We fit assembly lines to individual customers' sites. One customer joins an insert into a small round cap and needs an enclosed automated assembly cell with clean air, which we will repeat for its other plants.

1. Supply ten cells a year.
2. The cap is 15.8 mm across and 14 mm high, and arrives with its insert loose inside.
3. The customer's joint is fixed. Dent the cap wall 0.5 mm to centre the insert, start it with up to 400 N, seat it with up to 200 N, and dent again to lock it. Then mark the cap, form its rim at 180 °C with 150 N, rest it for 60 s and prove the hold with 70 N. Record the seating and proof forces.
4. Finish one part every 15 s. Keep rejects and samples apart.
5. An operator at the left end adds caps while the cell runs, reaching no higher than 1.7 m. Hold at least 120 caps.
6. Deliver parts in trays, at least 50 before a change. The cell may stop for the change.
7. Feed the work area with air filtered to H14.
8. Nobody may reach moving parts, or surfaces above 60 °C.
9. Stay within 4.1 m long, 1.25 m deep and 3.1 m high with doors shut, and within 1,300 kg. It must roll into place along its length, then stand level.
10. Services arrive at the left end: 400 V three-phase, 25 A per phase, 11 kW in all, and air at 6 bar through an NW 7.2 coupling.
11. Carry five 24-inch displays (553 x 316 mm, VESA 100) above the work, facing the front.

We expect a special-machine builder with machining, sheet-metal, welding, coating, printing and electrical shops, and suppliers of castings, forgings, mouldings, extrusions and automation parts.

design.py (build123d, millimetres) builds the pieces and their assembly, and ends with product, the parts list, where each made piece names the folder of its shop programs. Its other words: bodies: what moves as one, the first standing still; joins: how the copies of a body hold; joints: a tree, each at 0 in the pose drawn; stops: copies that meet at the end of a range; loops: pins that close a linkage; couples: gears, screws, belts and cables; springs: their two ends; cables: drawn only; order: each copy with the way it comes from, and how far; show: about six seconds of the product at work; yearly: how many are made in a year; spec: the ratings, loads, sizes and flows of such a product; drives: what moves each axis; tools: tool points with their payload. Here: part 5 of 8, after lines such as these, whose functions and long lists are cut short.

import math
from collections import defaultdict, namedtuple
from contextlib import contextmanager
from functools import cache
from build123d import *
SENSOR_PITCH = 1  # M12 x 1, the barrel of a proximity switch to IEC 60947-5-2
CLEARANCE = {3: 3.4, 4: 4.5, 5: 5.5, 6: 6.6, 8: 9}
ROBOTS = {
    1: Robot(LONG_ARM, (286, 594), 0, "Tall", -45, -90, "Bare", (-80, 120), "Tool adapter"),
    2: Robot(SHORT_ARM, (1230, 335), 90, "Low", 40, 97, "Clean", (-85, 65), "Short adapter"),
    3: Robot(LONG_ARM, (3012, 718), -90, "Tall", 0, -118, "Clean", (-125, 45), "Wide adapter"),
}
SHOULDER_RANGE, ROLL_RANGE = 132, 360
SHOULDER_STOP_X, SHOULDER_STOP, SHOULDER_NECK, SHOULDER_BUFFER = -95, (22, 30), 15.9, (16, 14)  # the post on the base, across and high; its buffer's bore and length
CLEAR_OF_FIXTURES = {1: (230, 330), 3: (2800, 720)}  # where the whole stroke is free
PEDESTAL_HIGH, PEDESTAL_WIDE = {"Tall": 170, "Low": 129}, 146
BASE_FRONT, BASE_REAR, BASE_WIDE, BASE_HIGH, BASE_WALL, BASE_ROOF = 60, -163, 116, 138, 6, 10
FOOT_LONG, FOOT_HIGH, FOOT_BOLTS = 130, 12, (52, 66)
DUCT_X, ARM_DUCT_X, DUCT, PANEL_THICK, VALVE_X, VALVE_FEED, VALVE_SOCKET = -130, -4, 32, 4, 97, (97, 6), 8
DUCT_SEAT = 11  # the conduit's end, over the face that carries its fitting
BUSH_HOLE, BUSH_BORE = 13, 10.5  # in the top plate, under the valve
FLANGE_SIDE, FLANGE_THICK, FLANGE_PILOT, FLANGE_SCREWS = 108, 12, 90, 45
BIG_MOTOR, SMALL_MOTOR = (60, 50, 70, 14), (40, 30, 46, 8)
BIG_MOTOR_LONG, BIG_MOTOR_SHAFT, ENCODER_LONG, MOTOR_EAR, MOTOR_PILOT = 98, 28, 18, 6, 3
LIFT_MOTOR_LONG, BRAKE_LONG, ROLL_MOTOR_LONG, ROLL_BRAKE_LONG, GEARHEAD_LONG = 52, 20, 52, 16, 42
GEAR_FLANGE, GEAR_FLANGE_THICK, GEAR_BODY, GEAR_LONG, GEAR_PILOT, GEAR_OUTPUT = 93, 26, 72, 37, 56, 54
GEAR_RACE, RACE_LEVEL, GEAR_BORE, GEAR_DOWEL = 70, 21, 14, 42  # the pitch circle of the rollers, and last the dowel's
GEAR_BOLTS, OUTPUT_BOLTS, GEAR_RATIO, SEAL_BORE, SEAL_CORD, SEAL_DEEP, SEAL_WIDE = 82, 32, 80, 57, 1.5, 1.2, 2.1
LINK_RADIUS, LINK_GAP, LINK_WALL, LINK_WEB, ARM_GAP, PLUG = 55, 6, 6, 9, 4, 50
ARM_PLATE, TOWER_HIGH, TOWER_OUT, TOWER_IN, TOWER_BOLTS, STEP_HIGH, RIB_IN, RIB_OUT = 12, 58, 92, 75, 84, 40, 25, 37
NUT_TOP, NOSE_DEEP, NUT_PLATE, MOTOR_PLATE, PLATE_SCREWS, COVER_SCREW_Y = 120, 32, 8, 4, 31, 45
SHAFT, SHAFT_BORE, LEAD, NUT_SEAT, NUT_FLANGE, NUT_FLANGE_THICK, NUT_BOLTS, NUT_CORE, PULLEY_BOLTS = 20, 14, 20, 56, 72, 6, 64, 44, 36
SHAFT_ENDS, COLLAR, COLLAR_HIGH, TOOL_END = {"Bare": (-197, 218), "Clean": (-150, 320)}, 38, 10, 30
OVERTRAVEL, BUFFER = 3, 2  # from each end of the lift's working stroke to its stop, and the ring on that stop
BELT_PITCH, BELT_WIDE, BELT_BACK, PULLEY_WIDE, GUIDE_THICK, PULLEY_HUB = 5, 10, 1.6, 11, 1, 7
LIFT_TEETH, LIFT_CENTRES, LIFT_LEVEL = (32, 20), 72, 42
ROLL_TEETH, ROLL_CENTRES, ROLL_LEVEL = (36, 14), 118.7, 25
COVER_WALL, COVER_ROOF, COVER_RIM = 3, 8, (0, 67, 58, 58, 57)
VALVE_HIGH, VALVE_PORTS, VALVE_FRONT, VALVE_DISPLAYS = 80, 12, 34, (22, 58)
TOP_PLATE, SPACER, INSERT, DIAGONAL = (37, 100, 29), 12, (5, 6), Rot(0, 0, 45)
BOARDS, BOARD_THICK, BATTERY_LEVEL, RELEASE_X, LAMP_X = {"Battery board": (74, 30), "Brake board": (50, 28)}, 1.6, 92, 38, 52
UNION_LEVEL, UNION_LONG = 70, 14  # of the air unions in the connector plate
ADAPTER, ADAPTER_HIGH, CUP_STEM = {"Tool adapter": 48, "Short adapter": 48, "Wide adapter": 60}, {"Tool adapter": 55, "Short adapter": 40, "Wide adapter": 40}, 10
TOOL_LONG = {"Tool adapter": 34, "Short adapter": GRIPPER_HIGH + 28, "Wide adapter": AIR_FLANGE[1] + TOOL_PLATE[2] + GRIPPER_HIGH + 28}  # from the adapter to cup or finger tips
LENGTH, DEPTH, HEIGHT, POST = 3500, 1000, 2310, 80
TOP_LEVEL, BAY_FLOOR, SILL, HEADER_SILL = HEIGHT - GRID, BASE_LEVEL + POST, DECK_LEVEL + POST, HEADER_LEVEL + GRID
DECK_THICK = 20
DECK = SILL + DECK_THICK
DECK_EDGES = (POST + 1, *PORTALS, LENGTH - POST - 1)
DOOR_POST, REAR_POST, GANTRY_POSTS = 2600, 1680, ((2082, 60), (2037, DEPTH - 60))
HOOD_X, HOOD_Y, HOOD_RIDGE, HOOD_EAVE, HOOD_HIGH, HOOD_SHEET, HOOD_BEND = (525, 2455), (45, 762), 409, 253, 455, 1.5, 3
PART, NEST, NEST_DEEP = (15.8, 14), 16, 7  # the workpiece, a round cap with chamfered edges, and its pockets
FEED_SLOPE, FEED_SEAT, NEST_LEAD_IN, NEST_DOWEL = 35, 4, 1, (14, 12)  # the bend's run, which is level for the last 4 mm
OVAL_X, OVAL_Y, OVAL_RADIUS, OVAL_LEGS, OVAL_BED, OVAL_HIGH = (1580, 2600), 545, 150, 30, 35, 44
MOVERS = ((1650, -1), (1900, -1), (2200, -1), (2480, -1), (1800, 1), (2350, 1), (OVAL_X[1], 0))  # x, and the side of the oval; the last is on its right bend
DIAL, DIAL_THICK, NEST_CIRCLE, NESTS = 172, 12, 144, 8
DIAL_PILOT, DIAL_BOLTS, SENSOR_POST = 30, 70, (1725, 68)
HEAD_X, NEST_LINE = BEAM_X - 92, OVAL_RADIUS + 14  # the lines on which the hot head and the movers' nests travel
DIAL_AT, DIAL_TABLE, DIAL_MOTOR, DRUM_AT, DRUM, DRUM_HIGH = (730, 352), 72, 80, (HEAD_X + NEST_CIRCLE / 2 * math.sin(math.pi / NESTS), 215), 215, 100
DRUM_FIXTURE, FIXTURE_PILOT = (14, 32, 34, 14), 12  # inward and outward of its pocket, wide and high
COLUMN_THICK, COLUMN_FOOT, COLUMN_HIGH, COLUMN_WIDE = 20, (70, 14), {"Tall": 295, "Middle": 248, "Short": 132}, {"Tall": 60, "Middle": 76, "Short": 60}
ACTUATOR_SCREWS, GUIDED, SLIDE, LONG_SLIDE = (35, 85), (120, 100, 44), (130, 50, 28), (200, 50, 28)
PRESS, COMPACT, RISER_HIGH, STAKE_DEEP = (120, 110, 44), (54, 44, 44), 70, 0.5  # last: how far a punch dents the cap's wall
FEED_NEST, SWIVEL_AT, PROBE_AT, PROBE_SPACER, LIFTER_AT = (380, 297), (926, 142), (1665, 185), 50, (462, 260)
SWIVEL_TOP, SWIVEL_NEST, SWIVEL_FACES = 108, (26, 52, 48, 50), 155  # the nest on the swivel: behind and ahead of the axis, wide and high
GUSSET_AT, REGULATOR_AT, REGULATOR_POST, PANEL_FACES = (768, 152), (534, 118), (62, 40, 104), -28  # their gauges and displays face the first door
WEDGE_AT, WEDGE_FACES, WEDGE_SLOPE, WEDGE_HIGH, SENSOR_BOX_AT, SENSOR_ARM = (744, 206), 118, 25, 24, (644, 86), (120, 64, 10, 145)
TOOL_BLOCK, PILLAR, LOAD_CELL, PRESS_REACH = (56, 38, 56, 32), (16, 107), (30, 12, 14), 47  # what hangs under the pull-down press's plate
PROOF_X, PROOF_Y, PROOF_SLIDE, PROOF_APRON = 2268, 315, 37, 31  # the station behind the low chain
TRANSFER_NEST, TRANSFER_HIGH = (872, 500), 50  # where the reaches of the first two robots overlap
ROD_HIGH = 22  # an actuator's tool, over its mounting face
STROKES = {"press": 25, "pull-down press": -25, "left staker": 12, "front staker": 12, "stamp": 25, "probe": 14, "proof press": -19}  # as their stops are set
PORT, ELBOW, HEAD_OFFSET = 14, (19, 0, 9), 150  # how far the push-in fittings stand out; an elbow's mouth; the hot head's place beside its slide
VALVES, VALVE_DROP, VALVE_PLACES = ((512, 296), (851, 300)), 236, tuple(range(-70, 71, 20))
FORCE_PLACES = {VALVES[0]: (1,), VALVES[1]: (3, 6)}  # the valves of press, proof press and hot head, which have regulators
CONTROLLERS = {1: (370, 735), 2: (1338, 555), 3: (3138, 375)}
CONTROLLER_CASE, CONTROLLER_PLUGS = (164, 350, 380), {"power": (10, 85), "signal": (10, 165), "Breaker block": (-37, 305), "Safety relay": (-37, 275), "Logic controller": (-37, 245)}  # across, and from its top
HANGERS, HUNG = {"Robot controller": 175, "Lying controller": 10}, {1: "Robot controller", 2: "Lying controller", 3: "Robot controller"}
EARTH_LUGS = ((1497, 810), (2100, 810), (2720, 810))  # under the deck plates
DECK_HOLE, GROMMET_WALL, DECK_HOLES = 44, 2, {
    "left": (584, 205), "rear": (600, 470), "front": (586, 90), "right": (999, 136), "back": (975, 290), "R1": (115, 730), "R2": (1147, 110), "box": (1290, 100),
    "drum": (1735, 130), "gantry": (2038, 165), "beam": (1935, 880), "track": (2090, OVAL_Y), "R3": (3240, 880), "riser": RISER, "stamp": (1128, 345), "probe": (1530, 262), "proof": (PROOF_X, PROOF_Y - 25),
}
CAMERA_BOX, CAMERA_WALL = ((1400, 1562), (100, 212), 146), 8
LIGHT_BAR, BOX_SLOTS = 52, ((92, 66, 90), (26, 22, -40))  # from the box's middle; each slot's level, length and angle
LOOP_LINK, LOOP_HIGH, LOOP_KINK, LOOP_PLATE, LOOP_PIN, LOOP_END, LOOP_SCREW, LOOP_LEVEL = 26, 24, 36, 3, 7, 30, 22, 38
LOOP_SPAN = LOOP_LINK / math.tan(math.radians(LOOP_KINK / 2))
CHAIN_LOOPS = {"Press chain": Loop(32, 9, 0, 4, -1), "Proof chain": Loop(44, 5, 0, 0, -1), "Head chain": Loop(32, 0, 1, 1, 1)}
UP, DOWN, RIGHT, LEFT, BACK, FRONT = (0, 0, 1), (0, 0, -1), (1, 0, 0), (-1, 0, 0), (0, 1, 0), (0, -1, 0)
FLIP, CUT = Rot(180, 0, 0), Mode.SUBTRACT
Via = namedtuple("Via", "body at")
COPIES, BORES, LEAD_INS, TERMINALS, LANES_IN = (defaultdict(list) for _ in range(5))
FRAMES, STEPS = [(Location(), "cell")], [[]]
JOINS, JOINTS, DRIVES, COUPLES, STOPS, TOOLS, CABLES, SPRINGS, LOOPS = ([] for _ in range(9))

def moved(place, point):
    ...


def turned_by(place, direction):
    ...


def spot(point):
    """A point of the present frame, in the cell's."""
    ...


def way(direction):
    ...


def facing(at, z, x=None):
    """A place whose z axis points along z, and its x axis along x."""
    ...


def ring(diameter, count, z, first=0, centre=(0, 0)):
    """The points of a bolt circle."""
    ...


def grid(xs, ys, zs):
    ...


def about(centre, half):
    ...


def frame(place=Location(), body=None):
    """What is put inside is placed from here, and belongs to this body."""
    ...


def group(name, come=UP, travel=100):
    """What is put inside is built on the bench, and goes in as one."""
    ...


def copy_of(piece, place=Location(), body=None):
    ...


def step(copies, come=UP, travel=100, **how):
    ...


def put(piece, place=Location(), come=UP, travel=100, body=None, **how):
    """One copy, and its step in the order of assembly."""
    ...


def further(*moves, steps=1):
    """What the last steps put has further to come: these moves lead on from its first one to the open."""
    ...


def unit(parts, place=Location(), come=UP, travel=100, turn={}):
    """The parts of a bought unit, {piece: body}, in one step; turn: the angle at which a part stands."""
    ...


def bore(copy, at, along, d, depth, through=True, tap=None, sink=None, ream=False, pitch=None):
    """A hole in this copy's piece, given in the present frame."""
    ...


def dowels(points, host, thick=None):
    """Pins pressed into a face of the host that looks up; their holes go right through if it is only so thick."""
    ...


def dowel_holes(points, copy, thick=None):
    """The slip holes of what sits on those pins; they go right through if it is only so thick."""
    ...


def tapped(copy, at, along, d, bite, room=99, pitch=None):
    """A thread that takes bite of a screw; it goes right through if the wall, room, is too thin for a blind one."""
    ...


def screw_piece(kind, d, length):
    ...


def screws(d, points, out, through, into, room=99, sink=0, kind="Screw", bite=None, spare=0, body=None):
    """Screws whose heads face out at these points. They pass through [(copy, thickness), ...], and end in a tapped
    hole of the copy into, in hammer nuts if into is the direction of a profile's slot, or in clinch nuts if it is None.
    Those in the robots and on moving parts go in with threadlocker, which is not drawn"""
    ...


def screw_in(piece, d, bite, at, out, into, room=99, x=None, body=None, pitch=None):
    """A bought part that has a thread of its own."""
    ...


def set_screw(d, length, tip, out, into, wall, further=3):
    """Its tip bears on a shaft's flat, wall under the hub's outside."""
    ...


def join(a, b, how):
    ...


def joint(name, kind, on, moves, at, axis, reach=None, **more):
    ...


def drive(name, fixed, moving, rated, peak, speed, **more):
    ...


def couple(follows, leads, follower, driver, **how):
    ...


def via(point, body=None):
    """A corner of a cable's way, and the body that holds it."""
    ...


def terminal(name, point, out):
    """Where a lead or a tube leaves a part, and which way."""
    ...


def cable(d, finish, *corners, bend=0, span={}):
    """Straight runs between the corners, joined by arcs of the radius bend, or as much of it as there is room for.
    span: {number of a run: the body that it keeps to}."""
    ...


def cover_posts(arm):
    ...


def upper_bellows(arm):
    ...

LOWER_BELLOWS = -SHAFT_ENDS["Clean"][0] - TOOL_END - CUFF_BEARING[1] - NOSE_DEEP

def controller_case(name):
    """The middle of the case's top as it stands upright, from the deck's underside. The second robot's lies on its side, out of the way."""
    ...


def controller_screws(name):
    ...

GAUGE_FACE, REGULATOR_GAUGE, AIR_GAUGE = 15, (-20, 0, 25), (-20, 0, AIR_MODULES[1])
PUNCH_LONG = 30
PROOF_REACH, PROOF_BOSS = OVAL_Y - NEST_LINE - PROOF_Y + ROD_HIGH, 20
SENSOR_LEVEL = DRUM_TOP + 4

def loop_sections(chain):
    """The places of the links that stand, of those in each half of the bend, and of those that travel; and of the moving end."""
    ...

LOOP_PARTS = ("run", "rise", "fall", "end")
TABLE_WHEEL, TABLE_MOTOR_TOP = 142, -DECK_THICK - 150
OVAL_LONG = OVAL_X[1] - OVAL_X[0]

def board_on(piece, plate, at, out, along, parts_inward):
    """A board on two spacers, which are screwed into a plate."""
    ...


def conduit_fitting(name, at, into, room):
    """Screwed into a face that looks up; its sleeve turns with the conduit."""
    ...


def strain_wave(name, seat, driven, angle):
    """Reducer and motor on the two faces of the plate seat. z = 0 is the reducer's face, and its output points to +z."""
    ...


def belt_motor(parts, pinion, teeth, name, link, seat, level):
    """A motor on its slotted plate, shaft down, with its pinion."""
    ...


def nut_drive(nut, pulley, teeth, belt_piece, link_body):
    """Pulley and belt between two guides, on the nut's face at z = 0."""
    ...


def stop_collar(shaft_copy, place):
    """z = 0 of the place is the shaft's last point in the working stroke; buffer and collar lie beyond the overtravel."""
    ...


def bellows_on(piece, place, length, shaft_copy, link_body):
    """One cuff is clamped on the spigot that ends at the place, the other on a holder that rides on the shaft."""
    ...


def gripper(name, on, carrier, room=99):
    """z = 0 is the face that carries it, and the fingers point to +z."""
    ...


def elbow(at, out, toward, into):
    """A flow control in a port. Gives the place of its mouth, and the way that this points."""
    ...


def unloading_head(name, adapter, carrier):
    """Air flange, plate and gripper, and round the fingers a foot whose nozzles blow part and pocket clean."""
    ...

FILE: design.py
def robot_frames(n):
    """The places of base, inner link and outer link."""
    r = ROBOTS[n]
    base = Pos(*r.at, DECK + PEDESTAL_HIGH[r.pedestal]) * Rot(0, 0, r.faces)
    inner = base * Pos(0, 0, BASE_HIGH + FLANGE_THICK) * Rot(0, 0, r.j1)
    return base, inner, inner * Pos(r.arm.inner, 0, LINK_GAP + r.arm.deep + ARM_GAP) * Rot(0, 0, r.j2)


def reach(n, x, y):
    """The shoulder and elbow values that bring a robot's tool over this place."""
    r = ROBOTS[n]
    dx, dy, a, b = x - r.at[0], y - r.at[1], r.arm.inner, r.arm.outer
    elbow = math.copysign(math.acos((dx * dx + dy * dy - a * a - b * b) / (2 * a * b)), r.j2)
    shoulder = math.degrees(math.atan2(dy, dx) - math.atan2(b * math.sin(elbow), a + b * math.cos(elbow))) - r.faces
    return {f"R{n} shoulder": round((shoulder + 180) % 360 - 180 - r.j1, 1), f"R{n} elbow": round(math.degrees(elbow) - r.j2, 1)}


def shoulder_stop(base):
    high = SHOULDER_STOP[1]
    with frame(Pos(SHOULDER_STOP_X, 0, BASE_HIGH)):
        post = put("Shoulder stop", travel=10)
        screws(8, [(0, 0, high)], UP, [(None, high)], base, BASE_ROOF)
        join(put("Shoulder buffer", Pos(0, 0, high - SHOULDER_BUFFER[1]), travel=high), post, "glue")


def robot_base(n):
    base = put("Robot base")
    with group(f"R{n} connector plate", LEFT, 40), frame(facing((BASE_REAR, 0, 0), LEFT, FRONT)):
        plate = put("Connector plate")
        for x in (-21, 21):
            screw_in("Robot socket", 20, 8, (x, 44, PANEL_THICK), UP, plate, PANEL_THICK)
        for x in (-12, 12):
            screw_in("Air fitting", 10, UNION_LONG, (x, UNION_LEVEL, PANEL_THICK), UP, plate, PANEL_THICK)
        board_on("Battery board", plate, (0, BATTERY_LEVEL, 0), DOWN, LEFT, False)
    screws(4, grid(BASE_REAR - PANEL_THICK, (-45, 45), (18, 118)), LEFT, [(plate, PANEL_THICK)], base, 9, kind="Button screw", bite=6)
    conduit_fitting(f"R{n} base sleeve", (DUCT_X, 0, BASE_HIGH), base, BASE_ROOF)
    shoulder_stop(base)
    with group(f"R{n} shoulder drive", travel=140):
        flange = put("Motor flange", Pos(0, 0, BASE_HIGH))
        with frame(Pos(0, 0, BASE_HIGH + FLANGE_THICK)):
            cup = strain_wave(f"R{n} shoulder", flange, f"R{n} inner link", ROBOTS[n].j1)
    screws(5, grid(about(0, FLANGE_SCREWS), about(0, FLANGE_SCREWS - 4), BASE_HIGH + FLANGE_THICK), UP, [(flange, FLANGE_THICK)], base, BASE_ROOF, sink=6)
    return base, cup


def robot_outer_arm(n):
    """Everything that the outer link carries."""
    r, name, here = ROBOTS[n], f"R{n} ", FRAMES[-1][1]
    arm, (low, high) = r.arm, SHAFT_ENDS[r.shaft]
    travel = (r.lift[0] - OVERTRAVEL, r.lift[1] + OVERTRAVEL)  # from buffer to buffer; the controller keeps to the working stroke, r.lift
    link = put(f"{arm.size} outer link")
    with frame(FLIP):
        cup = strain_wave(name + "elbow", link, name + "inner link", r.j2)
        joint(name + "elbow rotor", "hinge", here, name + "elbow rotor", (0, 0, -ARM_PLATE), DOWN)
    with frame(Pos(arm.outer, 0, 0)):
        spline_ring, spline_nut = unit({"Spline nut ring": here, "Spline nut": name + "spline nut"})
        screws(4, ring(NUT_BOLTS, 4, ARM_PLATE + NUT_FLANGE_THICK, 45), UP, [(spline_ring, NUT_FLANGE_THICK)], link, bite=6)
        cap = put("Nose cap", Pos(0, 0, -18), DOWN, 30)
        join(cap, link, "press")
        with frame(Pos(0, 0, ROLL_LEVEL - GUIDE_THICK), name + "spline nut"):
            roll_pulley, roll_belt = nut_drive(spline_nut, "Roll pulley", ROLL_TEETH[0], "Roll belt", here)
        with group(name + "screw", travel=TOWER_HIGH - low + 10):
            ball_ring, ball_nut, quill = unit({"Ball nut ring": here, "Ball nut": name + "ball nut", f"{r.shaft} shaft": name + "shaft"})
            nut_plate = put("Nut plate", Pos(0, 0, TOWER_HIGH), DOWN, TOWER_HIGH - low + 20)
            screws(4, ring(NUT_BOLTS, 4, TOWER_HIGH + NUT_PLATE + NUT_FLANGE_THICK), UP, [(ball_ring, NUT_FLANGE_THICK)], nut_plate, NUT_PLATE + 3, bite=6)
            with frame(Pos(0, 0, LIFT_LEVEL + PULLEY_WIDE + GUIDE_THICK) * FLIP, name + "ball nut"):
                lift_pulley, lift_belt = nut_drive(ball_nut, "Lift pulley", LIFT_TEETH[0], "Lift belt", here)
        screws(4, [ring(TOWER_BOLTS, 6, TOWER_HIGH + NUT_PLATE)[k] for k in (0, 2, 4)], UP, [(nut_plate, NUT_PLATE)], link)
        with frame(Pos(-ROLL_CENTRES, 0, 0)):
            parts = {"Roll gearhead": here, "Roll output": name + "roll motor", "Roll motor": here, "Roll encoder": here, **({"Roll brake": here} if arm.roll_brake else {})}
            roll_case, roll_rotor, roll_pinion = belt_motor(parts, "Roll pinion", ROLL_TEETH[1], name + "roll motor", link, STEP_HIGH, ROLL_LEVEL)
            joint(name + "roll motor", "hinge", here, name + "roll motor", (0, 0, STEP_HIGH), UP)
        with frame(Pos(-LIFT_CENTRES, 0, 0)):
            parts = {"Lift stator": here, "Lift rotor": name + "lift motor", "Lift brake": here, "Lift encoder": here}
            lift_case, lift_rotor, lift_pinion = belt_motor(parts, "Lift pinion", LIFT_TEETH[1], name + "lift motor", link, TOWER_HIGH, LIFT_LEVEL)
            joint(name + "lift motor", "hinge", here, name + "lift motor", (0, 0, TOWER_HIGH), UP)
        joint(name + "roll", "hinge", here, name + "spline nut", (0, 0, ARM_PLATE), UP, (-ROLL_RANGE, ROLL_RANGE))
        joint(name + "lift", "slide", name + "spline nut", name + "shaft", (0, 0, 0), UP, travel, **{"after": reach(n, *CLEAR_OF_FIXTURES[n])} if n in CLEAR_OF_FIXTURES else {})
        joint(name + "ball nut", "hinge", here, name + "ball nut", (0, 0, TOWER_HIGH + NUT_PLATE), UP)
    couple(name + "ball nut", name + "lift", ball_nut, quill, ratio=-360 / LEAD, unit=True)
    couple(name + "lift motor", name + "ball nut", lift_pinion, lift_pulley, belt=lift_belt.name)
    couple(name + "roll motor", name + "roll", roll_pinion, roll_pulley, belt=roll_belt.name)
    drive(name + "lift", lift_case, lift_rotor, rated=135, peak=400, speed=1100, brake=True, **{"with": name + "roll"})  # 0.32 N m x 1.6 x 2 pi / 20 mm x 0.85
    drive(name + "roll", roll_case, roll_rotor, rated=4, peak=8, speed=2000, brake=arm.roll_brake)  # 0.32 N m x 15.4 x 0.85; the peak is held to what the belt bears

    with group(name + "cover", travel=high + 20):
        shell = put(f"{arm.size} cover", DIAGONAL.inverse())
        bosses = grid(10, (-29.5, 29.5), arm.top) + grid(62, (-25.5, 25.5), arm.top)
        for point, insert in zip(bosses, step([copy_of("Insert", Pos(*p)) for p in bosses], travel=10)):
            bore(shell, point, DOWN, INSERT[0], COVER_ROOF)
            join(insert, shell, "press")  # melted in, so that the nylon flows into its knurl
        with group(name + "top plate", travel=30), frame(Pos(0, 0, arm.top)):
            top = put("Top plate")
            conduit_fitting(name + "arm sleeve", (ARM_DUCT_X, 0, PANEL_THICK), top, PANEL_THICK)
            board_on("Brake board", top, (46, 0, 0), DOWN, RIGHT, True)
            screw_in("Release button", 10, 10, (RELEASE_X, 0, PANEL_THICK), UP, top, PANEL_THICK)
            bore(top, (LAMP_X, 0, PANEL_THICK), DOWN, 6, PANEL_THICK)
            bore(top, (*VALVE_FEED, PANEL_THICK), DOWN, BUSH_HOLE, PANEL_THICK)
            join(put("Cable bush", Pos(*VALVE_FEED, 0), DOWN, PANEL_THICK + 2), top, "press")
            with frame(Pos(VALVE_X, 0, PANEL_THICK)):
                valve, *_ = step([copy_of("Arm valve"), copy_of("Valve coils"), *(copy_of("Valve display", Pos(VALVE_FRONT, 0, z)) for z in VALVE_DISPLAYS)], travel=10)
            screws(3, [(VALVE_X - 16, -11, 0), (VALVE_X + 4, -7, 0)], DOWN, [(top, PANEL_THICK)], valve, kind="Button screw", bite=6)
        for x, y, z in bosses:
            bore(top, (x, y, z), UP, CLEARANCE[4], PANEL_THICK)
        step([copy_of(screw_piece("Button screw", 4, 10), Pos(x, y, z + PANEL_THICK)) for x, y, z in bosses], travel=12)
    screws(4, [(x, y, z + 4) for x, y, z in cover_posts(arm)], UP, [(shell, 4)], link)

    with frame(Pos(arm.outer, 0, 0), name + "shaft"):
        buffers = stop_collar(quill, Pos(0, 0, NUT_TOP - r.lift[0])), stop_collar(quill, Pos(0, 0, -NOSE_DEEP - r.lift[1]) * FLIP)
        STOPS.extend({"joint": name + "lift", "at": at, "between": [a.name, b.name]} for at, a, b in zip(travel, buffers, (ball_nut, cap)))
        if r.shaft == "Clean":
            bellows_on(f"{arm.size} bellows", Pos(0, 0, arm.nose), upper_bellows(arm), quill, here)
            bellows_on("Lower bellows", Pos(0, 0, -NOSE_DEEP) * FLIP, LOWER_BELLOWS, quill, here)
        adapter = put(r.adapter, Pos(0, 0, low), DOWN, 40)
        for z in (10, 20):
            set_screw(5, 12, (SHAFT / 2 - 1, 0, low + z), RIGHT, adapter, ADAPTER[r.adapter] / 2 - SHAFT / 2 + 1)
        floor = ADAPTER_HIGH[r.adapter] - TOOL_END
        face = low - floor
        if r.adapter == "Wide adapter":
            bore(adapter, (0, 0, face), UP, SHAFT_BORE, floor)
            with frame(Pos(0, 0, face) * FLIP):
                unloading_head(f"R{n}", adapter, name + "shaft")
        elif r.shaft == "Clean":
            tapped(adapter, (0, 0, face), UP, 8, floor, floor)  # the tubes pass through the suction cup's thread
            with frame(Pos(0, 0, face) * FLIP):
                gripper(f"R{n}", adapter, name + "shaft")
        else:
            screw_in("Suction cup", 8, floor, (0, 0, face), DOWN, adapter, floor)
        TOOLS.append({"on": adapter.name, "at": spot((0, 0, face - TOOL_LONG[r.adapter])), "payload_kg": arm.payload})
    return cup


def robot(n, pedestal_copy):
    r, name = ROBOTS[n], f"R{n} "
    base_place, inner_place, outer_place = robot_frames(n)
    with frame(base_place):
        pins = grid(0, about(0, FOOT_BOLTS[1]), 0)
        dowels(pins, pedestal_copy)
    with group(f"robot {n}", travel=700):
        with frame(base_place):
            base, shoulder_cup = robot_base(n)
            dowel_holes(pins, base, FOOT_HIGH)
            joint(name + "shoulder", "hinge", "cell", name + "inner link", (0, 0, BASE_HIGH + FLANGE_THICK + 27), UP, about(-r.j1, SHOULDER_RANGE))
            joint(name + "shoulder rotor", "hinge", "cell", name + "shoulder rotor", (0, 0, BASE_HIGH), UP)
        with frame(outer_place):
            joint(name + "elbow", "hinge", name + "inner link", name + "outer link", (0, 0, -27), UP, about(-r.j2, r.arm.elbow))
        with frame(inner_place, name + "inner link"):
            seats = [at * Pos(*ring(GEAR_DOWEL, 1, GEAR_LONG, 30)[0]) * FLIP for at in (Location(), Pos(r.arm.inner, 0, LINK_GAP + r.arm.deep + ARM_GAP) * FLIP)]
            with group(name + "link and dowels", travel=50):
                link = put(f"{r.arm.size} inner link")
                for seat in seats:
                    with frame(seat):
                        dowels([(0, 0, 0)], link, LINK_WEB)
            screws(6, ring(OUTPUT_BOLTS, 6, GEAR_LONG + LINK_WEB), UP, [(link, LINK_WEB)], shoulder_cup, 15, bite=11)
            join(put("Link plug", Pos(0, 0, LINK_GAP + r.arm.deep), travel=15), link, "press")
        with group(name + "outer arm", travel=300), frame(outer_place, name + "outer link"):
            elbow_cup = robot_outer_arm(n)
        with frame(inner_place * Pos(r.arm.inner, 0, LINK_GAP + r.arm.deep + ARM_GAP), name + "inner link"):
            screws(6, ring(OUTPUT_BOLTS, 6, -GEAR_LONG - LINK_WEB), DOWN, [(link, LINK_WEB)], elbow_cup, 15, bite=11)
            join(put("Link plug", Pos(0, 0, -ARM_GAP - r.arm.deep) * FLIP, DOWN, 15), link, "press")
        for cup, seat in zip((shoulder_cup, elbow_cup), seats):
            with frame(inner_place * seat):
                dowel_holes([(0, 0, 0)], cup)
    with frame(base_place):
        screws(8, grid(about(0, FOOT_BOLTS[0]), about(0, FOOT_BOLTS[1]), FOOT_HIGH), UP, [(base, FOOT_HIGH)], pedestal_copy, bite=13)


# ================================================================ robots: cables
BLACK, GREY, WHITE, BLUE, ORANGE, GREEN, YELLOW, VIOLET = (f"{colour} plastic" for colour in ("#1d1d1f", "#b4b5b3", "#e8e8e4", "#4a94d0", "#d9702a", "#3c8a4a", "#d8c35a", "#6b4c9a"))
NAVY, FREE = "#2b4468 plastic", 999  # last: a bend as wide as there is room for
DUCT_TOP, DUCT_LEAN, LOOP_TOP = {1: 1760, 2: 1713, 3: 1759}, {1: 70, 2: 0, 3: 0}, {1: 404, 2: 388, 3: 384}

def arm_leads(arm):
    """What runs through the conduit: diameter, colour, where it starts in the base, and its way on under the cover."""
    roll, lift, roof, feed = arm.outer - ROLL_CENTRES, arm.outer - LIFT_CENTRES, arm.top - 17, VALVE_FEED
    power, signal, air = (BASE_REAR + 4, 21, 44), (BASE_REAR + 4, -21, 44), (BASE_REAR + UNION_LONG - PANEL_THICK - 10, 12, UNION_LEVEL)
    roll_brake = [(3, GREY, power, 143, [(30, 0, 143), (roll - 20, 0, 146)])] * arm.roll_brake
    return [
        (4, ORANGE, power, 152, [(0, 45, 138), (0, 45, 95), (0, 30, 95)]),  # elbow motor
        (3, VIOLET, signal, 140, [(-4, 0, ARM_PLATE + BIG_MOTOR_LONG + ENCODER_LONG)]),  # its encoder
        (4, ORANGE, power, 134, [(roll - 20, 0, 133)]),  # roll motor
        (3, VIOLET, signal, 147, [(roll - 19, 0, 147 + ROLL_BRAKE_LONG * arm.roll_brake)]),
        *roll_brake,
        (4, ORANGE, power, 150, [(30, 33.5, 140), (lift - 24, 33.5, 105), (lift, 33.5, 105), (lift, 20, 105)]),  # lift motor
        (3, VIOLET, signal, 146, [(30, -31, 143), (lift, -31, 143), (lift, -19, 143)]),
        (3, GREY, power, roof - 4, [(8, -30, roof), (36, -30, roof + 7), (36, -14, roof + 7)]),  # 24 V, the brake's signal and the release request, at the brake board
        (4, GREY, signal, roof - 5, [(22, 23, roof - 1), (feed[0] - 22, 23, roof - 1), (feed[0], feed[1] - 2.5, roof), (feed[0], feed[1] - 2.5, arm.top + PANEL_THICK + VALVE_SOCKET)]),  # valve and tool switches
        (4, BLUE, air, roof - 6, [(22, 27, roof - 2), (feed[0] - 22, 27, roof - 2), (feed[0], feed[1] + 2.5, roof - 1), (feed[0], feed[1] + 2.5, arm.top + PANEL_THICK + VALVE_SOCKET)]),
    ]


def robot_cables(n):
    r, link, inner, quill = ROBOTS[n], f"R{n} outer link", f"R{n} inner link", f"R{n} shaft"
    arm, (base, _, outer) = r.arm, robot_frames(n)
    foot, head = moved(base, (DUCT_X, 0, BASE_HIGH + 30)), moved(outer, (ARM_DUCT_X, 0, arm.top + PANEL_THICK + 30))
    across = Vector(head.X - foot.X, head.Y - foot.Y).normalized()

    def arch(offset):
        """The way through the conduit, so far off its middle; the crown keeps over the inner link."""
        inward = offset.dot(across)
        first, last, top = foot + offset, head + offset - across * 2 * inward, DUCT_TOP[n] - inward
        return [Via("cell", first), Via("cell", first + Vector(0, 0, 30)), Via("cell", Vector(first.X, first.Y, top) + across * DUCT_LEAN[n]), Via(link, Vector(last.X, last.Y, top)), Via(link, last)]

    way_over, seat = arch(Vector()), Vector(0, 0, 30 - DUCT_SEAT)
    cable(DUCT, BLACK, Via("cell", foot - seat), *way_over, Via(link, head - seat), bend=FREE, span={3: inner})
    leads = arm_leads(arm)
    for (d, colour, start, level, onward), (x, y, _) in zip(leads, ring(14, len(leads), 0)):
        way_over = arch(turned_by(base, (x, y, 0)) * 7)
        with frame(base):
            rising = [via(p) for p in (start, (DUCT_X + x + 14, start[1], start[2]), (DUCT_X + x + 14, y, 100), (DUCT_X + x, y, 121))]
        with frame(outer, link):
            x, y, _ = moved(outer.inverse(), way_over[-1].at)
            cable(d, colour, *rising, *way_over, (x, y, level), *onward, bend=FREE, span={7: inner})
    with frame(base):
        cable(5, ORANGE, (BASE_REAR + 4, 21, 38), (-90, 21, 38), (-70, 8, 65), (-BIG_MOTOR[0] / 2, 8, 65))  # shoulder motor
        cable(3, VIOLET, (BASE_REAR + 4, -21, 38), (-90, -21, 38), (-60, 0, 32), (-26, 0, 32))
        edge = -BOARDS["Battery board"][0] / 2
        cable(2, BLACK, *grid(BASE_REAR + 16, (edge, edge - 7), BATTERY_LEVEL - 9), (BASE_REAR + 16, edge - 7, 60), (BASE_REAR + 16, -26, 50), (BASE_REAR + 4, -26, 50))  # the encoders' battery
    with frame(outer, link):
        lift, roof, (low, high) = arm.outer - LIFT_CENTRES, arm.top - 17, SHAFT_ENDS[r.shaft]
        cable(3, GREY, (56, -14, roof + 7), (56, -31, roof + 7), (lift - 16, -31, 124), (lift, -31, 124), (lift, -20, 124))  # brake
        cable(2, GREY, (RELEASE_X, 4, arm.top - 4), (RELEASE_X, 19, arm.top - 4), (RELEASE_X, 19, roof + 7), (RELEASE_X, 14, roof + 7))  # release button
        face, port = low + TOOL_END - ADAPTER_HIGH[r.adapter], arm.top + PANEL_THICK + VALVE_HIGH + VALVE_PORTS
        d, colour, end = (5, GREY, low + 2) if r.shaft == "Bare" else (3, BLUE, face)
        if r.shaft == "Bare":  # vacuum and blow-off join in a Y piece, which is not drawn
            cable(6, GREY, *[via((arm.outer, 0, z), quill) for z in (end, face + CUP_STEM)])
        for side in (-1, 1):  # from the valve down the hollow shaft to the tool
            x, y, top = VALVE_X + 10 * side, 0.6 * d * side, LOOP_TOP[n] + 6 * side
            cable(d, colour, (x, 0, port), (x, 0, top), *[via((arm.outer, y, z), quill) for z in (top, high, end)], bend=FREE)
        if r.shaft == "Clean":  # the gripper's two switches
            cable(2.5, BLACK, (VALVE_X, 10, port - VALVE_PORTS), (VALVE_X, 10, LOOP_TOP[n]), *[via((arm.outer + 2.2, 0, z), quill) for z in (LOOP_TOP[n], high, end)], bend=FREE)
        if r.adapter == "Wide adapter":  # the nozzles' air
            cable(4, BLUE, (VALVE_X, 0, port), (VALVE_X, 0, LOOP_TOP[n]), *[via((arm.outer - 3.5, 0, z), quill) for z in (LOOP_TOP[n], high, end)], bend=FREE)
        for point in grid(BASE_REAR - PANEL_THICK - 34, (21, -21), 44) + [(BASE_REAR - PANEL_THICK - 16, 12, UNION_LEVEL)]:
            TERMINALS[f"R{n}"].append((Via("cell", moved(base, point)), turned_by(base, LEFT)))


# ================================================================ stations: how they go together
# The part is a cap that comes with its insert lying loose in it. The first robot takes it from a magazine lane, centres it in the
# feed nest and puts it in the dial. There a staker dents its wall to centre the insert, one press starts the insert, the other seats
# it and measures the force, and a second staker locks it. The vision sensor checks that dent. The first robot lays the part in the transfer
# nest, on the lifter as a sample, or in the reject tray. The second takes it to the swivel, where it is stamped on both sides, over the
# camera, and to a mover. On the front straight the probe feels the insert's height, the hot head forms the rim over it and changes it
# for one that has dwelt in the drum, the lift beam holds that one down, and the proof press tries its hold. On the right bend the
# third robot takes it
Actuator = namedtuple("Actuator", "fixed moving size push pull screws elbows")  # newtons at 6 bar, outward and back; where its screws and elbows are
IN_LINE = [(x, 0) for x in ACTUATOR_SCREWS]
ACTUATORS = {
    "guided": Actuator("Guided cylinder", "Cylinder yoke", GUIDED, 290, 245, IN_LINE, [(20, 0, 1), (95, 0, 1)]),
    "press": Actuator("Press cylinder", "Press yoke", PRESS, 480, 435, IN_LINE, [(12, -28, 1), (64, 20, -1)]),
    "staker": Actuator("Staking cylinder", "Staking rod", COMPACT, 260, 225, [(10, -12), (40, 12)], [(10, 0, 1), (42, 0, 1)]),
    "slide": Actuator("Air slide", "Slide table", SLIDE, 120, 90, IN_LINE, []),
    "head": Actuator("Head slide", "Head table", LONG_SLIDE, 185, 155, IN_LINE, []),
}


def actuator(name, kind, carrier, thick, reach, sink=0, drawn_out=0, is_joint=True, toward=BACK, on_side=False):
    """An air actuator, screwed from behind through its carrier. Gives its moving part and the place of that part's end face.
    One that is drawn out works on its way back. toward: the way that its elbows point, unless they sit in the ports of its side."""
    a = ACTUATORS[kind]
    long, wide, high = a.size
    case, table = step([copy_of(a.fixed), copy_of(a.moving, Pos(drawn_out, 0, 0), name)], travel=20)
    screws(5, [(x, y, -thick) for x, y in a.screws], DOWN, [(carrier, thick)], case, sink=sink, bite=10)
    if is_joint:
        force = a.pull if drawn_out else a.push
        joint(name, "slide", FRAMES[-1][1], name, (long / 2, 0, high / 2), RIGHT, reach)
        drive(name, case, table, rated=force, peak=force, speed=300, brake=kind == "head")  # the head's brake is its rod lock
    if on_side:  # two air ports, and the switches' lead
        ports = [elbow((x, -wide / 2, high - 9), FRONT, UP, case) for x in (80, 56)] + [((20, -wide / 2, high / 2), FRONT)]
    elif a.elbows:
        side = toward[1] * a.elbows[-1][2]
        ports = [elbow((x, y, high), UP, (toward[0], toward[1] * hand, 0), case) for x, y, hand in a.elbows] + [((long / 2, side * wide / 2, high - 14), (0, side, 0))]
    else:
        ports = [((-PORT, -12, high / 2), LEFT), ((-PORT, 12, high / 2), LEFT), ((0, 0, high - 3), LEFT)]
    for port in ports:
        terminal(name, *port)
    return table, facing((long + 12 + drawn_out, 0, ROD_HIGH), RIGHT, UP)


def chain_loop(chain, place, standing, moving, room=99):
    """A chain from a piece that stands to one that travels."""
    c, (sections, end), name = CHAIN_LOOPS[chain], loop_sections(chain), chain.lower()
    bodies = (standing.body, f"{name} rise", f"{name} fall", moving.body)
    with frame(place):
        first, *_, last = unit({f"{chain} {part}": body for part, body in zip(LOOP_PARTS, bodies)}, come=BACK, travel=40)
        for on, body, links in zip(bodies, bodies[1:3], sections[1:3]):
            joint(body, "hinge", on, body, links[0].position, RIGHT)
        LOOPS.append({"between": list(bodies[2:]), "at": spot(moved(sections[2][-1], (0, LOOP_LINK, 0))), "axis": way(RIGHT)})
        for bracket, host, at, y, foot, wall in ((first, standing, Location(), -LOOP_SCREW, -1, room), (last, moving, end, LOOP_SCREW, c.foot, 99)):
            with frame(at, host.body):
                screws(4, grid(about(0, c.wide / 2 + 5), y, foot * (LOOP_HIGH / 2 - 4)), (0, 0, -foot), [(bracket, 4)], host, wall, kind="Button screw", bite=6)
        for x in (-4, 4):  # two lanes, each from its moving end to its standing one
            top = sections[2][0].position.Y + LOOP_SPAN / 2 - LOOP_LINK * sum(math.cos(math.radians(LOOP_KINK * k)) for k in (1, 2)) - 6
            corners = ((end.position.Y - LOOP_END - 4, LOOP_SPAN), (top, LOOP_SPAN), (top, 0), (-LOOP_END - 4, 0))
            LANES_IN[chain].append([via((x, y, z), body) for (y, z), body in zip(corners, bodies[::-1])])


def load_cell(name, at, into, toward):
    screw_in("Load cell", 6, 8, at, DOWN, into)
    terminal(name, Vector(at) + Vector(toward) * LOAD_CELL[0] / 2 - Vector(0, 0, LOAD_CELL[1] / 2), toward)


def deck_chain(chain, at, faces, deck_plate, moving):
    """Its standing end is screwed to a foot, over a hole in the deck; the travelling run hangs on the side away from the foot."""
    with frame(Pos(*at, DECK) * Rot(0, 0, faces)):
        foot = put("Chain foot", Pos(0, LOOP_HIGH / 2, 0), travel=20)
        screws(5, grid((-9, 9), LOOP_HIGH / 2 + 9, 24), UP, [(foot, 24)], deck_plate, DECK_THICK, sink=6, bite=8)
        bore(deck_plate, (0, 0, 0), DOWN, 16, DECK_THICK)
        chain_loop(chain, facing((0, 0, LOOP_LEVEL), FRONT, RIGHT), foot, moving)


def screw_punch(piece, at, out, into, room=99):
    tapped(into, at, -Vector(out), 6, 9, room)
    with frame(facing(at, out)):
        bore(put(piece, travel=12), (-7, 0, 9), RIGHT, 4, 14)


@contextmanager
def station(name, kind, at, faces, deck_plate):
    """A column with what it carries is built on the bench, then set on two dowels and screwed to the deck."""
    with frame(Pos(*at, DECK) * Rot(0, 0, faces)):
        pins = grid(-COLUMN_THICK / 2, (-20, 20), 0)
        dowels(pins, deck_plate)
        with group(name, travel=350):
            upright = put(f"{kind} column")
            dowel_holes(pins, upright)
            yield upright
        screws(6, grid(-COLUMN_FOOT[0] + 14, (-18, 18), COLUMN_FOOT[1]), UP, [(upright, COLUMN_FOOT[1])], deck_plate, DECK_THICK, bite=11)


@contextmanager
def working_end(name, kind, actuator_kind, at, faces, start, along, deck_plate, toward=BACK):
    """A column with an actuator on its face. What is put inside rides on the actuator's end."""
    with station(name, kind, at, faces, deck_plate) as upright, frame(facing(start, RIGHT, along)):
        table, end = actuator(name, actuator_kind, upright, COLUMN_THICK, (0, STROKES.get(name, 40)), toward=toward)
        with frame(end, name):
            yield table


def staker(name, nest, faces, deck_plate, toward):
    """Its punch dents the wall of the cap, which the far side of the pocket backs."""
    stroke = STROKES[name]
    with frame(Pos(*nest[:2], DECK) * Rot(0, 0, faces) * Pos(NEST / 2 - PART[0] + STAKE_DEEP - stroke - PUNCH_LONG - 12 - COMPACT[0], 0, 0)):
        pins = [(10, 14, 0), (40, -14, 0)]
        dowels(pins, deck_plate)
        with group(name):
            riser = put("Riser")
            dowel_holes(pins, riser)
            with frame(Pos(0, 0, RISER_HIGH)):
                rod, end = actuator(name, "staker", riser, RISER_HIGH, (0, stroke), sink=28, toward=toward)
                with frame(end, name):
                    screw_punch("Punch", (0, 0, 0), UP, rod)
        screws(6, grid(-13, (-21, 21), 12), UP, [(riser, 12)], deck_plate, DECK_THICK, bite=9)


OUTLETS = {
    "Regulator": (grid(20 + PORT, (8, -8), 27), RIGHT), "Sensor stack": ([(0, 19, 40)], BACK), "Laser sensor": ([(-34, 0, 27)], LEFT),
    "Vision sensor": (grid(-10, 19 + PORT, (22, 39)), BACK), "Sensor box": (grid((-7, 7), (-10, 10), 24), UP),
}
FITTED = {
    "Regulator": [("Regulator knob", (0, 0, 0)), ("Regulator gauge", REGULATOR_GAUGE)],
    "Sensor stack": [("Sensor display", (0, 0, z)) for z in (10, 31, 52)],
    "Laser sensor": [("Laser window", (-19, 0, 24)), ("Laser window", (6, 0, 34))],
}


def lugged(piece, place, host, room=99):
    """A bought unit with two lugs of 5 mm."""
    with frame(place):
        part = step([copy_of(piece), *(copy_of(more, Pos(*at)) for more, at in FITTED.get(piece, ()))], travel=30)[0]
        screws(4, grid(0, (-25, 25), 5), UP, [(part, 5)], host, room, bite=7)
        points, out = OUTLETS[piece]
        for point in points:
            terminal(piece, point, out)
    return part


def dial_on(piece, output, level):
    """The table's spigot centres it, and a dowel, pressed into it on the bench, clocks it."""
    pin = ring(DIAL_BOLTS, 1, -level, 45)
    with group(piece.lower() + " and dowel", travel=20):
        plate = put(piece, Pos(0, 0, level))
        with frame(FLIP):
            dowels(pin, plate, DIAL_THICK)
            dowel_holes(pin, output)
    screws(5, ring(DIAL_BOLTS, 4, level + DIAL_THICK), UP, [(plate, DIAL_THICK)], output, sink=6)
    return plate


def lock_hub(hub, housing):
    """A set screw on the flat of a motor's shaft, put in through a hole in the housing."""
    flat = BIG_MOTOR[3] / 2 - 1
    bore(housing, (-33, 0, 20), RIGHT, 9, 9)
    set_screw(6, 10, (-flat, 0, 20), LEFT, hub, 20 - flat, further=25)


def from_below(d, points, deck_plate, into):
    screws(d, [(x, y, -DECK_THICK) for x, y in points], DOWN, [(deck_plate, DECK_THICK)], into, sink=max(8, d + 1))


def earth_lug(name, place, host, room, travel=10):
    """On a screw of its own; its wire leaves along +x."""
    with frame(place):
        lug = put("Earth lug", travel=travel)
        if room > HOOD_SHEET:
            screws(6, [(0, 0, 2)], UP, [(lug, 2)], host, room, bite=8)
        else:
            screws(6, [(0, 0, 2)], UP, [(lug, 2), (None, room)], None)
        terminal(name, (24, 0, 3.5), RIGHT)


def camera_box(deck_plate):
    (x0, x1), (y0, y1), high = CAMERA_BOX
    with frame(Pos((x0 + x1) / 2, (y0 + y1) / 2, DECK)):
        long, wide, side = (x1 - x0) / 2, (y1 - y0) / 2, CAMERA_WALL + 4
        from_below(4, [(-14, 0), (14, 0)], deck_plate, put("Camera"))
        terminal("camera", (-22, 0, 30), LEFT)
        sides = []
        for k in (0, 1):
            with frame(Rot(0, 0, 180 * k)):
                sides.append(put("Box side", facing((-long, 4 - wide, 0), RIGHT, BACK)))
                bore(sides[k], (-long, 0, 30), RIGHT, 8, side)
                from_below(4, [(side / 2 - long, y) for y in (-28, 28)], deck_plate, sides[k])
        lights, level = [], BOX_SLOTS[0][0]
        for k in (0, 1):
            with frame(Rot(0, 0, 180 * k)):
                face = put("Box face", facing((-long, 4 - wide, 0), FRONT, RIGHT), FRONT, 10)
                for x, wall in ((side / 2 - long, sides[k]), (long - side / 2, sides[1 - k])):
                    screws(4, grid(x, -wide, (22, high / 2, high - 22)), FRONT, [(face, 4)], wall, kind="Button screw", bite=6)
                lights = lights[::-1] or step([copy_of("Light bar", Pos(x, 0, level)) for x in about(0, LIGHT_BAR)])
                for x, light in zip(about(0, LIGHT_BAR), lights):
                    screws(5, grid(x, -wide, about(level, 27)), FRONT, [(None, 4)], light, kind="Button screw", bite=8)
        for x, port in zip(about(0, LIGHT_BAR), about(0, 22)):  # the camera switches them
            for y in (12, 6):  # feed and return
                cable(2, BLACK, (x, y, level - 34), (x, y, 42), (port, y, 42))
        window = put("Box window", Pos(-long, -wide, high), travel=10)
        for k in (0, 1):
            with frame(Rot(0, 0, 180 * k)):
                screws(4, [(side / 2 - long, 0, high + 4)], UP, [(window, 4)], sides[k], kind="Button screw", bite=6)


def controller_face(n):
    """The front of this robot's controller, if there is one, and where its cables leave."""
    if n is None:
        return []
    with frame(controller_case(HUNG[n])):
        for plug, (x, drop) in CONTROLLER_PLUGS.items():
            terminal(f"controller {n} {plug}", (x, -CONTROLLER_CASE[1] / 2 - (37 if x > 0 else 25), -drop), FRONT)
        return [copy_of("Controller face")]


def deck_plates():
    """Each plate gets on the bench what is screwed on from below, and what hangs under it."""
    plates, pedestals, posts = [], {}, []
    for k, name in enumerate(("Left deck", "Middle deck", "Right deck")):
        x0, x1 = DECK_EDGES[k:k + 2]
        with group(name.lower(), travel=900):
            plate = put(name, Pos(0, 0, SILL))
            for n, r in ROBOTS.items():
                if x0 < r.at[0] < x1:
                    with frame(Pos(*r.at, DECK) * Rot(0, 0, r.faces)):
                        pins = grid((-130, 30), 0, 0)
                        dowels(pins, plate)
                        pedestals[n] = put(f"{r.pedestal} pedestal", travel=20)
                        dowel_holes(pins, pedestals[n])
                        from_below(8, [(x, y) for x in (-130, 30) for y in (-40, 40)], plate, pedestals[n])
            if k == 0:
                camera_box(plate)
                with frame(Pos(*WEDGE_AT, DECK) * Rot(0, 0, WEDGE_FACES)):
                    wedge = put("Sensor wedge", travel=20)
                    from_below(5, [(12, -12), (12, 12)], plate, wedge)
            if k == 1:
                with frame(Pos(0, 0, DECK)):
                    for x, y in GANTRY_POSTS:
                        posts.append(put("Gantry post", Pos(x, y, 0), travel=20))
                        from_below(8, [(x, y)], plate, posts[-1])
                x, y, _ = ring(NEST_CIRCLE, NESTS, 0, 180 / NESTS, DRUM_AT)[NESTS // 2]
                with frame(facing((*SENSOR_POST, DECK), UP, (x - SENSOR_POST[0], y - SENSOR_POST[1], 0))):
                    sensor_post = put("Sensor post", travel=20)
                    from_below(5, [(0, -8), (0, 8)], plate, sensor_post)
                    screw_in("Proximity switch", 12, 30, (16, 0, SENSOR_LEVEL), RIGHT, sensor_post, 32, pitch=SENSOR_PITCH)
                    terminal("proximity", (-14, 0, SENSOR_LEVEL), LEFT)
            earth_lug("deck earth", facing((*EARTH_LUGS[k], SILL), DOWN, RIGHT if k == 0 else LEFT), plate, DECK_THICK)
            hanging = [(n, HUNG[n], at, controller_screws(HUNG[n]), (-60, 60), 4) for n, at in CONTROLLERS.items()] + [(None, "Valve terminal", at, 80, 23, 5) for at in VALVES]
            for n, piece, (x, y), half, ys, thick in hanging:
                if x0 < x < x1:
                    with frame(Pos(x, y, SILL)):
                        regulators = [copy_of("Force regulator", Pos(VALVE_PLACES[slot], 0, 0)) for slot in FORCE_PLACES.get((x, y), ())]
                        hung = step([copy_of(piece), *controller_face(n), *regulators], DOWN, 20)[0]
                        screws(6, grid(about(0, half), ys, -thick), DOWN, [(hung, thick)], plate, DECK_THICK, bite=11)
        count = 2 if k else 4
        screws(6, grid([round(x0 + 50 + (x1 - x0 - 100) * i / (count - 1)) for i in range(count)], (60, DEPTH - 60), DECK), UP, [(plate, DECK_THICK)], RIGHT, sink=9)
        holes = [(x, y, DECK) for x, y in DECK_HOLES.values() if x0 < x < x1]
        for point, bush in zip(holes, step([copy_of("Deck grommet", Pos(*p)) for p in holes], travel=DECK_THICK + 2)):
            bore(plate, point, DOWN, DECK_HOLE, DECK_THICK)
            join(bush, plate, "press")
        plates.append(plate)
    return plates, pedestals, posts


def pull_down_press(nest, deck_plate):
    """Its plate draws a tool block down on two pillars; the load cell's lead runs in the tall chain."""
    name, (wide, _, back, high) = "pull-down press", TOOL_BLOCK
    with station(name, "Middle", (nest[0] + PRESS_REACH + ROD_HIGH, nest[1]), 180, deck_plate) as upright, frame(facing((0, 0, 120), RIGHT, UP)):
        end_plate, end = actuator(name, "guided", upright, COLUMN_THICK, (STROKES[name], 15), drawn_out=-STROKES[name], on_side=True)
        with frame(end, name):
            with group("press tool", travel=10):
                top = put("Press plate")
                with frame(Pos(PRESS_REACH, 0, -PILLAR[1] - high) * Rot(0, 0, 180)):
                    places = [(0, -24), (0, 24)]
                    pillars = step([copy_of("Pillar", Pos(x, y, high)) for x, y in places], DOWN, 10)
                    tool = put("Tool block", come=DOWN, travel=10)
                    for (x, y), pillar in zip(places, pillars):
                        screws(6, [(x, y, high + PILLAR[1] + 22)], UP, [(top, 22)], pillar, sink=10)
                        screws(6, [(x, y, 0)], DOWN, [(tool, high)], pillar, sink=12)
                    load_cell("press cell", (0, 0, 0), tool, BACK)
            screws(5, grid(0, (-12, 12), 22), UP, [(top, 22)], end_plate, 12, sink=6, bite=9)
    deck_chain("Press chain", (nest[0] + 22 - wide / 2, nest[1] + back + LOOP_HIGH / 2 + LOOP_SPAN), 0, deck_plate, tool)


def proof_press(deck_plate):
    """Its arm draws a load cell down on the formed part; the cell's lead runs in the low chain."""
    name = "proof press"
    with station(name, "Short", (PROOF_X, PROOF_Y), -90, deck_plate) as upright, frame(facing((0, 0, PROOF_SLIDE), RIGHT, UP)):
        table, end = actuator(name, "slide", upright, COLUMN_THICK, (STROKES[name], 0), drawn_out=-STROKES[name])
        with frame(end, name):
            arm = put("Proof arm", travel=70)
            screws(4, grid(8, (-14, 14), 14), UP, [(arm, 14)], table, sink=4.5, bite=7)
            load_cell("proof cell", (-PROOF_REACH, 0, -PROOF_BOSS), arm, FRONT)
    deck_chain("Proof chain", (PROOF_X, PROOF_Y - ROD_HIGH - PROOF_APRON - LOOP_HIGH / 2 - LOOP_SPAN), 180, deck_plate, arm)


def probe(deck_plate):
    """Its column also carries the clips of its tubes, and the laser sensor that sees whether the hot head holds a part."""
    with station("probe", "Tall", PROBE_AT, 90, deck_plate) as upright:
        with frame(facing((0, 0, 310), RIGHT, DOWN)):
            with group("probe slide", travel=20):
                spacer = put("Probe spacer")
                with frame(Pos(0, 0, PROBE_SPACER)):
                    table, end = actuator("probe", "slide", spacer, PROBE_SPACER, (0, STROKES["probe"]), sink=20)
                    with frame(end, "probe"):
                        arm = put("Probe arm", travel=10)
                        screws(4, grid(8, (-14, 14), 12), UP, [(arm, 12)], table, sink=2, bite=6)
            screws(5, grid((70, 120), 0, -COLUMN_THICK), DOWN, [(upright, COLUMN_THICK)], spacer, bite=10)
        for z in (95, 180, 260):
            with frame(facing((-COLUMN_THICK, 18, z), LEFT, BACK)):
                screws(4, [(0, 0, 5)], UP, [(put("Tube clip", travel=10), 5)], upright, COLUMN_THICK, kind="Button screw", bite=7)
        long, _, thick, level = SENSOR_ARM
        with frame(Pos(-COLUMN_THICK - 10, 0, level) * Rot(0, 0, -90)):
            arm = put("Sensor arm", come=FRONT, travel=10)
            screws(4, grid((8, 22), -10, thick / 2), FRONT, [(arm, 20)], upright, COLUMN_THICK, bite=10)
            lugged("Laser sensor", Pos(long - 24, 0, thick), arm, thick)


def swivel_nest(table):
    _, ahead, _, high = SWIVEL_NEST
    pins = [(-16, 14, 0), (16, -14, 0)]
    with group("swivel nest", travel=20):
        nest = put("Swivel nest")
        with frame(FLIP):
            dowels(pins, nest)
            dowel_holes(pins, table)
        bore(nest, (0, 0, high - NEST_DEEP), DOWN, 4, high / 2 - NEST_DEEP + 2, through=False)
        bore(nest, (ahead, 0, high / 2), LEFT, 6, ahead + 2, through=False)
        bowl = screw_in("Vacuum filter", 10, 8, (ahead, 0, high / 2), RIGHT, nest, x=UP)
        terminal("swivel nest", *elbow((ahead + 11, 0, high / 2 + 19), UP, BACK, bowl))
    screws(5, [(x, y, high) for x, y, _ in pins], UP, [(nest, high)], table, sink=18, bite=8)


def dial_stations(plate):
    with frame(Pos(*DIAL_AT, DECK)):
        bore(plate, (0, 0, 0), DOWN, 40, DECK_THICK)
        bore(plate, (-DIAL_MOTOR, 0, 0), DOWN, 92, DECK_THICK)
        case, output, pinion = step([copy_of("Rotary table"), copy_of("Table output", body="dial"), copy_of("Table pinion", Pos(-DIAL_MOTOR, 0, 0), "dial motor")], travel=420)
        screws(6, grid((-118, 62), (-54, 54), 10), UP, [(case, 10)], plate, DECK_THICK, bite=10)
        with frame(Pos(-DIAL_MOTOR, 0, TABLE_MOTOR_TOP)):
            motor, rotor = unit({"Table motor": None, "Table motor shaft": "dial motor"}, come=DOWN, travel=40)
            screws(5, ring(BIG_MOTOR[2], 4, -MOTOR_EAR, 45), DOWN, [(motor, MOTOR_EAR)], case, 12, bite=10)
            lock_hub(pinion, case)
            joint("dial motor", "hinge", "cell", "dial motor", (0, 0, -20), UP)
        with frame(body="dial"):
            dial_on("Dial", output, DIAL_TABLE)
        joint("dial", "hinge", "cell", "dial", (0, 0, 40), UP)
        couple("dial motor", "dial", pinion, output, ratio=-9, unit=True)
        drive("dial", motor, rotor, rated=20, peak=45, speed=360)
    nests = ring(NEST_CIRCLE, NESTS, 0, 180 / NESTS, DIAL_AT)
    staker("left staker", nests[3], 0, plate, BACK)
    staker("front staker", nests[5], 67.5, plate, FRONT)
    with working_end("press", "Tall", "press", (nests[2][0], nests[2][1] + ROD_HIGH), -90, (0, 0, 275), DOWN, plate, (1, 1, 0)) as end:
        screw_punch("Punch", (0, 0, 0), UP, end)
    pull_down_press(nests[0], plate)
    with working_end("lifter", "Short", "guided", LIFTER_AT, -90, (0, 0, 2), UP, plate) as end, frame(Rot(0, 0, 90)):
        nest_on(end, 0, room=12)
    wedge = COPIES["Sensor wedge"][0]
    lugged("Vision sensor", wedge.place * Pos(0, 0, WEDGE_HIGH) * Rot(0, -WEDGE_SLOPE, 0), wedge)
    with frame(Pos(*GUSSET_AT, DECK) * Rot(0, 0, PANEL_FACES)):
        gusset = put("Gusset")
        screws(6, grid((16, 72), -11, 10), UP, [(gusset, 10)], plate, DECK_THICK, bite=10)
        stack = lugged("Sensor stack", Pos(21, 32, 100), gusset)
        lugged("Regulator", Pos(21, 32, 178) * Rot(0, 0, 90), stack, 8)
    with frame(Pos(*REGULATOR_AT, DECK) * Rot(0, 0, PANEL_FACES)):
        post = put("Regulator post")
        screws(6, grid((-18, 18), -REGULATOR_POST[1] / 2 - 17, 10), UP, [(post, 10)], plate, DECK_THICK, bite=10)
        lugged("Regulator", Pos(0, 0, REGULATOR_POST[2]) * Rot(0, 0, 90), post)
    lugged("Sensor box", Pos(*SENSOR_BOX_AT, DECK) * Rot(0, 0, 90), plate, DECK_THICK)
    with frame(Pos(*SWIVEL_AT, DECK)):
        with group("swivel"):
            foot = put("Swivel base")
            case, table = unit({"Swivel unit": None, "Swivel table": "swivel"}, Pos(0, 0, 20), travel=20)
            screws(5, grid((-30, 30), 0, 0), DOWN, [(foot, 20)], case, sink=6)
            with frame(Pos(0, 0, SWIVEL_TOP) * Rot(0, 0, SWIVEL_FACES), "swivel"):
                swivel_nest(table)
        screws(5, [(-38, -41, 20), (38, 41, 20)], UP, [(foot, 20)], plate, DECK_THICK, sink=6)
        joint("swivel", "hinge", "cell", "swivel", (0, 0, 70), UP, (0, 180))
        drive("swivel", case, table, rated=5, peak=5, speed=360)
        for port in ((0, 34 + PORT, 55), (-30, 34 + PORT, 55), (-15, 34, 72)):
            terminal("swivel", port, BACK)
    rear, faces = -sum(ACTUATOR_SCREWS) / 2, 135
    to_nest = rear + SLIDE[0] + 12 + PUNCH_LONG + STROKES["stamp"] + PART[0] - NEST / 2 - STAKE_DEEP
    at = moved(Pos(*SWIVEL_AT) * Rot(0, 0, faces), (-ROD_HIGH, -to_nest, 0))
    with working_end("stamp", "Middle", "slide", (at.X, at.Y), faces, (0, rear, SWIVEL_TOP + SWIVEL_NEST[3] + 8), BACK, plate) as table:
        screw_punch("Punch", (0, 0, 0), UP, table, 12)
    with frame(Pos(*TRANSFER_NEST, DECK)):
        nest = put("Transfer nest", travel=10)
        screws(5, grid((-22, 22), 0, TRANSFER_HIGH), UP, [(nest, TRANSFER_HIGH)], plate, DECK_THICK, sink=9)
    with frame(Pos(FEED_NEST[0] - 89, FEED_NEST[1], DECK)):
        leg = put("Nest leg")
        screws(5, grid((9, 26), 0, 50), UP, [(leg, 50)], plate, DECK_THICK, sink=10)
        nest = put("Nest rail", Pos(-6, 0, 50), travel=10)
        screws(5, grid((50, 66), 0, 64), UP, [(nest, 14)], leg, 10, sink=6)
        bore(nest, (89, 0, 80 - NEST_DEEP), DOWN, 3, 10, through=False)  # vacuum draws the part down, and tells that it sits
        bore(nest, (89, -16, 65), BACK, 3, 16, through=False)
        terminal("feed nest", *elbow((89, -16, 65), FRONT, (1, 0, -2), nest))


def nest_on(carrier, level, y=0, room=99):
    pins = [(side * NEST_DOWEL[0], y + side * NEST_DOWEL[1], level) for side in (-1, 1)]
    dowels(pins, carrier)
    nest = put("Nest", Pos(0, y, level), travel=10)
    dowel_holes(pins, nest)
    screws(4, grid((-22, 22), y, level + 16), UP, [(nest, 16)], carrier, room, sink=6, bite=6)

def oval_track(plates):
    with frame(Pos(OVAL_X[0], OVAL_Y, DECK)):
        legs = grid((70, OVAL_LONG / 2, OVAL_LONG - 70), about(0, OVAL_RADIUS - 30), 0)
        step([copy_of("Track leg", Pos(*p)) for p in legs], travel=20)
        bed = put("Track bed", Pos(0, 0, OVAL_LEGS), travel=20)
        further((0, 100, 0))
        screws(8, [(x, y, OVAL_LEGS + OVAL_BED) for x, y, _ in legs], UP, [(bed, OVAL_BED), (None, OVAL_LEGS)], plates[1], DECK_THICK, sink=9, bite=15)
        with frame(Pos(0, 0, OVAL_LEGS + OVAL_BED)):
            motor = copy_of("Track motor")
            places = [Pos(x - OVAL_X[0], 0, 0) * Rot(0, 0, 90 * side - 90) * Pos(0, OVAL_RADIUS, 0) for x, side in MOVERS]
            movers = [copy_of("Mover", place, f"mover {k + 1}") for k, place in enumerate(places)]
            step([motor, *movers], travel=20)
            further((0, 100, 0))
            screws(6, grid((-10, OVAL_LONG / 3, OVAL_LONG + 10), about(0, OVAL_RADIUS - 36), OVAL_HIGH), UP, [(motor, OVAL_HIGH)], bed, OVAL_BED, sink=8)
            lid = put("Track lid", Pos(0, 0, OVAL_HIGH), travel=10)
            screws(4, grid((40, OVAL_LONG - 40), about(0, OVAL_RADIUS - 40), OVAL_HIGH + 3), UP, [(lid, 3)], motor, kind="Button screw", bite=7)
            for (x, side), place, mover in zip(MOVERS, places, movers):
                if side:
                    joint(mover.body, "slide", "cell", mover.body, place.position + Vector(0, 0, 22), RIGHT, (OVAL_X[0] + 32 - x, OVAL_X[1] - 32 - x))
                else:
                    joint(mover.body, "hinge", "cell", mover.body, (OVAL_LONG, 0, 22), UP, (-78, 78))
                lever, pace = (1, 1) if side else (OVAL_RADIUS / 1000, math.degrees(1 / OVAL_RADIUS))  # on the bend, thrust counts as torque
                drive(mover.body, motor, mover, rated=30 * lever, peak=100 * lever, speed=round(2000 * pace))
                with frame(place, mover.body):
                    nest_on(mover, OVAL_HIGH + 2, NEST_LINE - OVAL_RADIUS)


def drum(plate):
    with frame(Pos(*DRUM_AT, DECK)):
        case, rotor = unit({"Drum housing": None, "Drum rotor": "drum"})
        screws(6, ring(DRUM - 22, 3, DRUM_HIGH - 4, 18), UP, [(case, DRUM_HIGH - 4)], plate, DECK_THICK, sink=58, bite=12)
        with frame(body="drum"):
            top, high = dial_on("Drum plate", rotor, DRUM_HIGH), DRUM_FIXTURE[3]
            for k in range(NESTS):
                with frame(Rot(0, 0, (k + 0.5) * 360 / NESTS) * Pos(NEST_CIRCLE / 2, 0, DRUM_HIGH + DIAL_THICK)):
                    bore(top, (0, 0, 0), DOWN, FIXTURE_PILOT, DIAL_THICK, ream=True)
                    screws(4, grid(21, (-9, 9), high), UP, [(put("Drum fixture", travel=10), high)], top, DIAL_THICK, sink=5, bite=8)
        joint("drum", "hinge", "cell", "drum", (0, 0, 40), UP)
        drive("drum", case, rotor, rated=8, peak=20, speed=540)
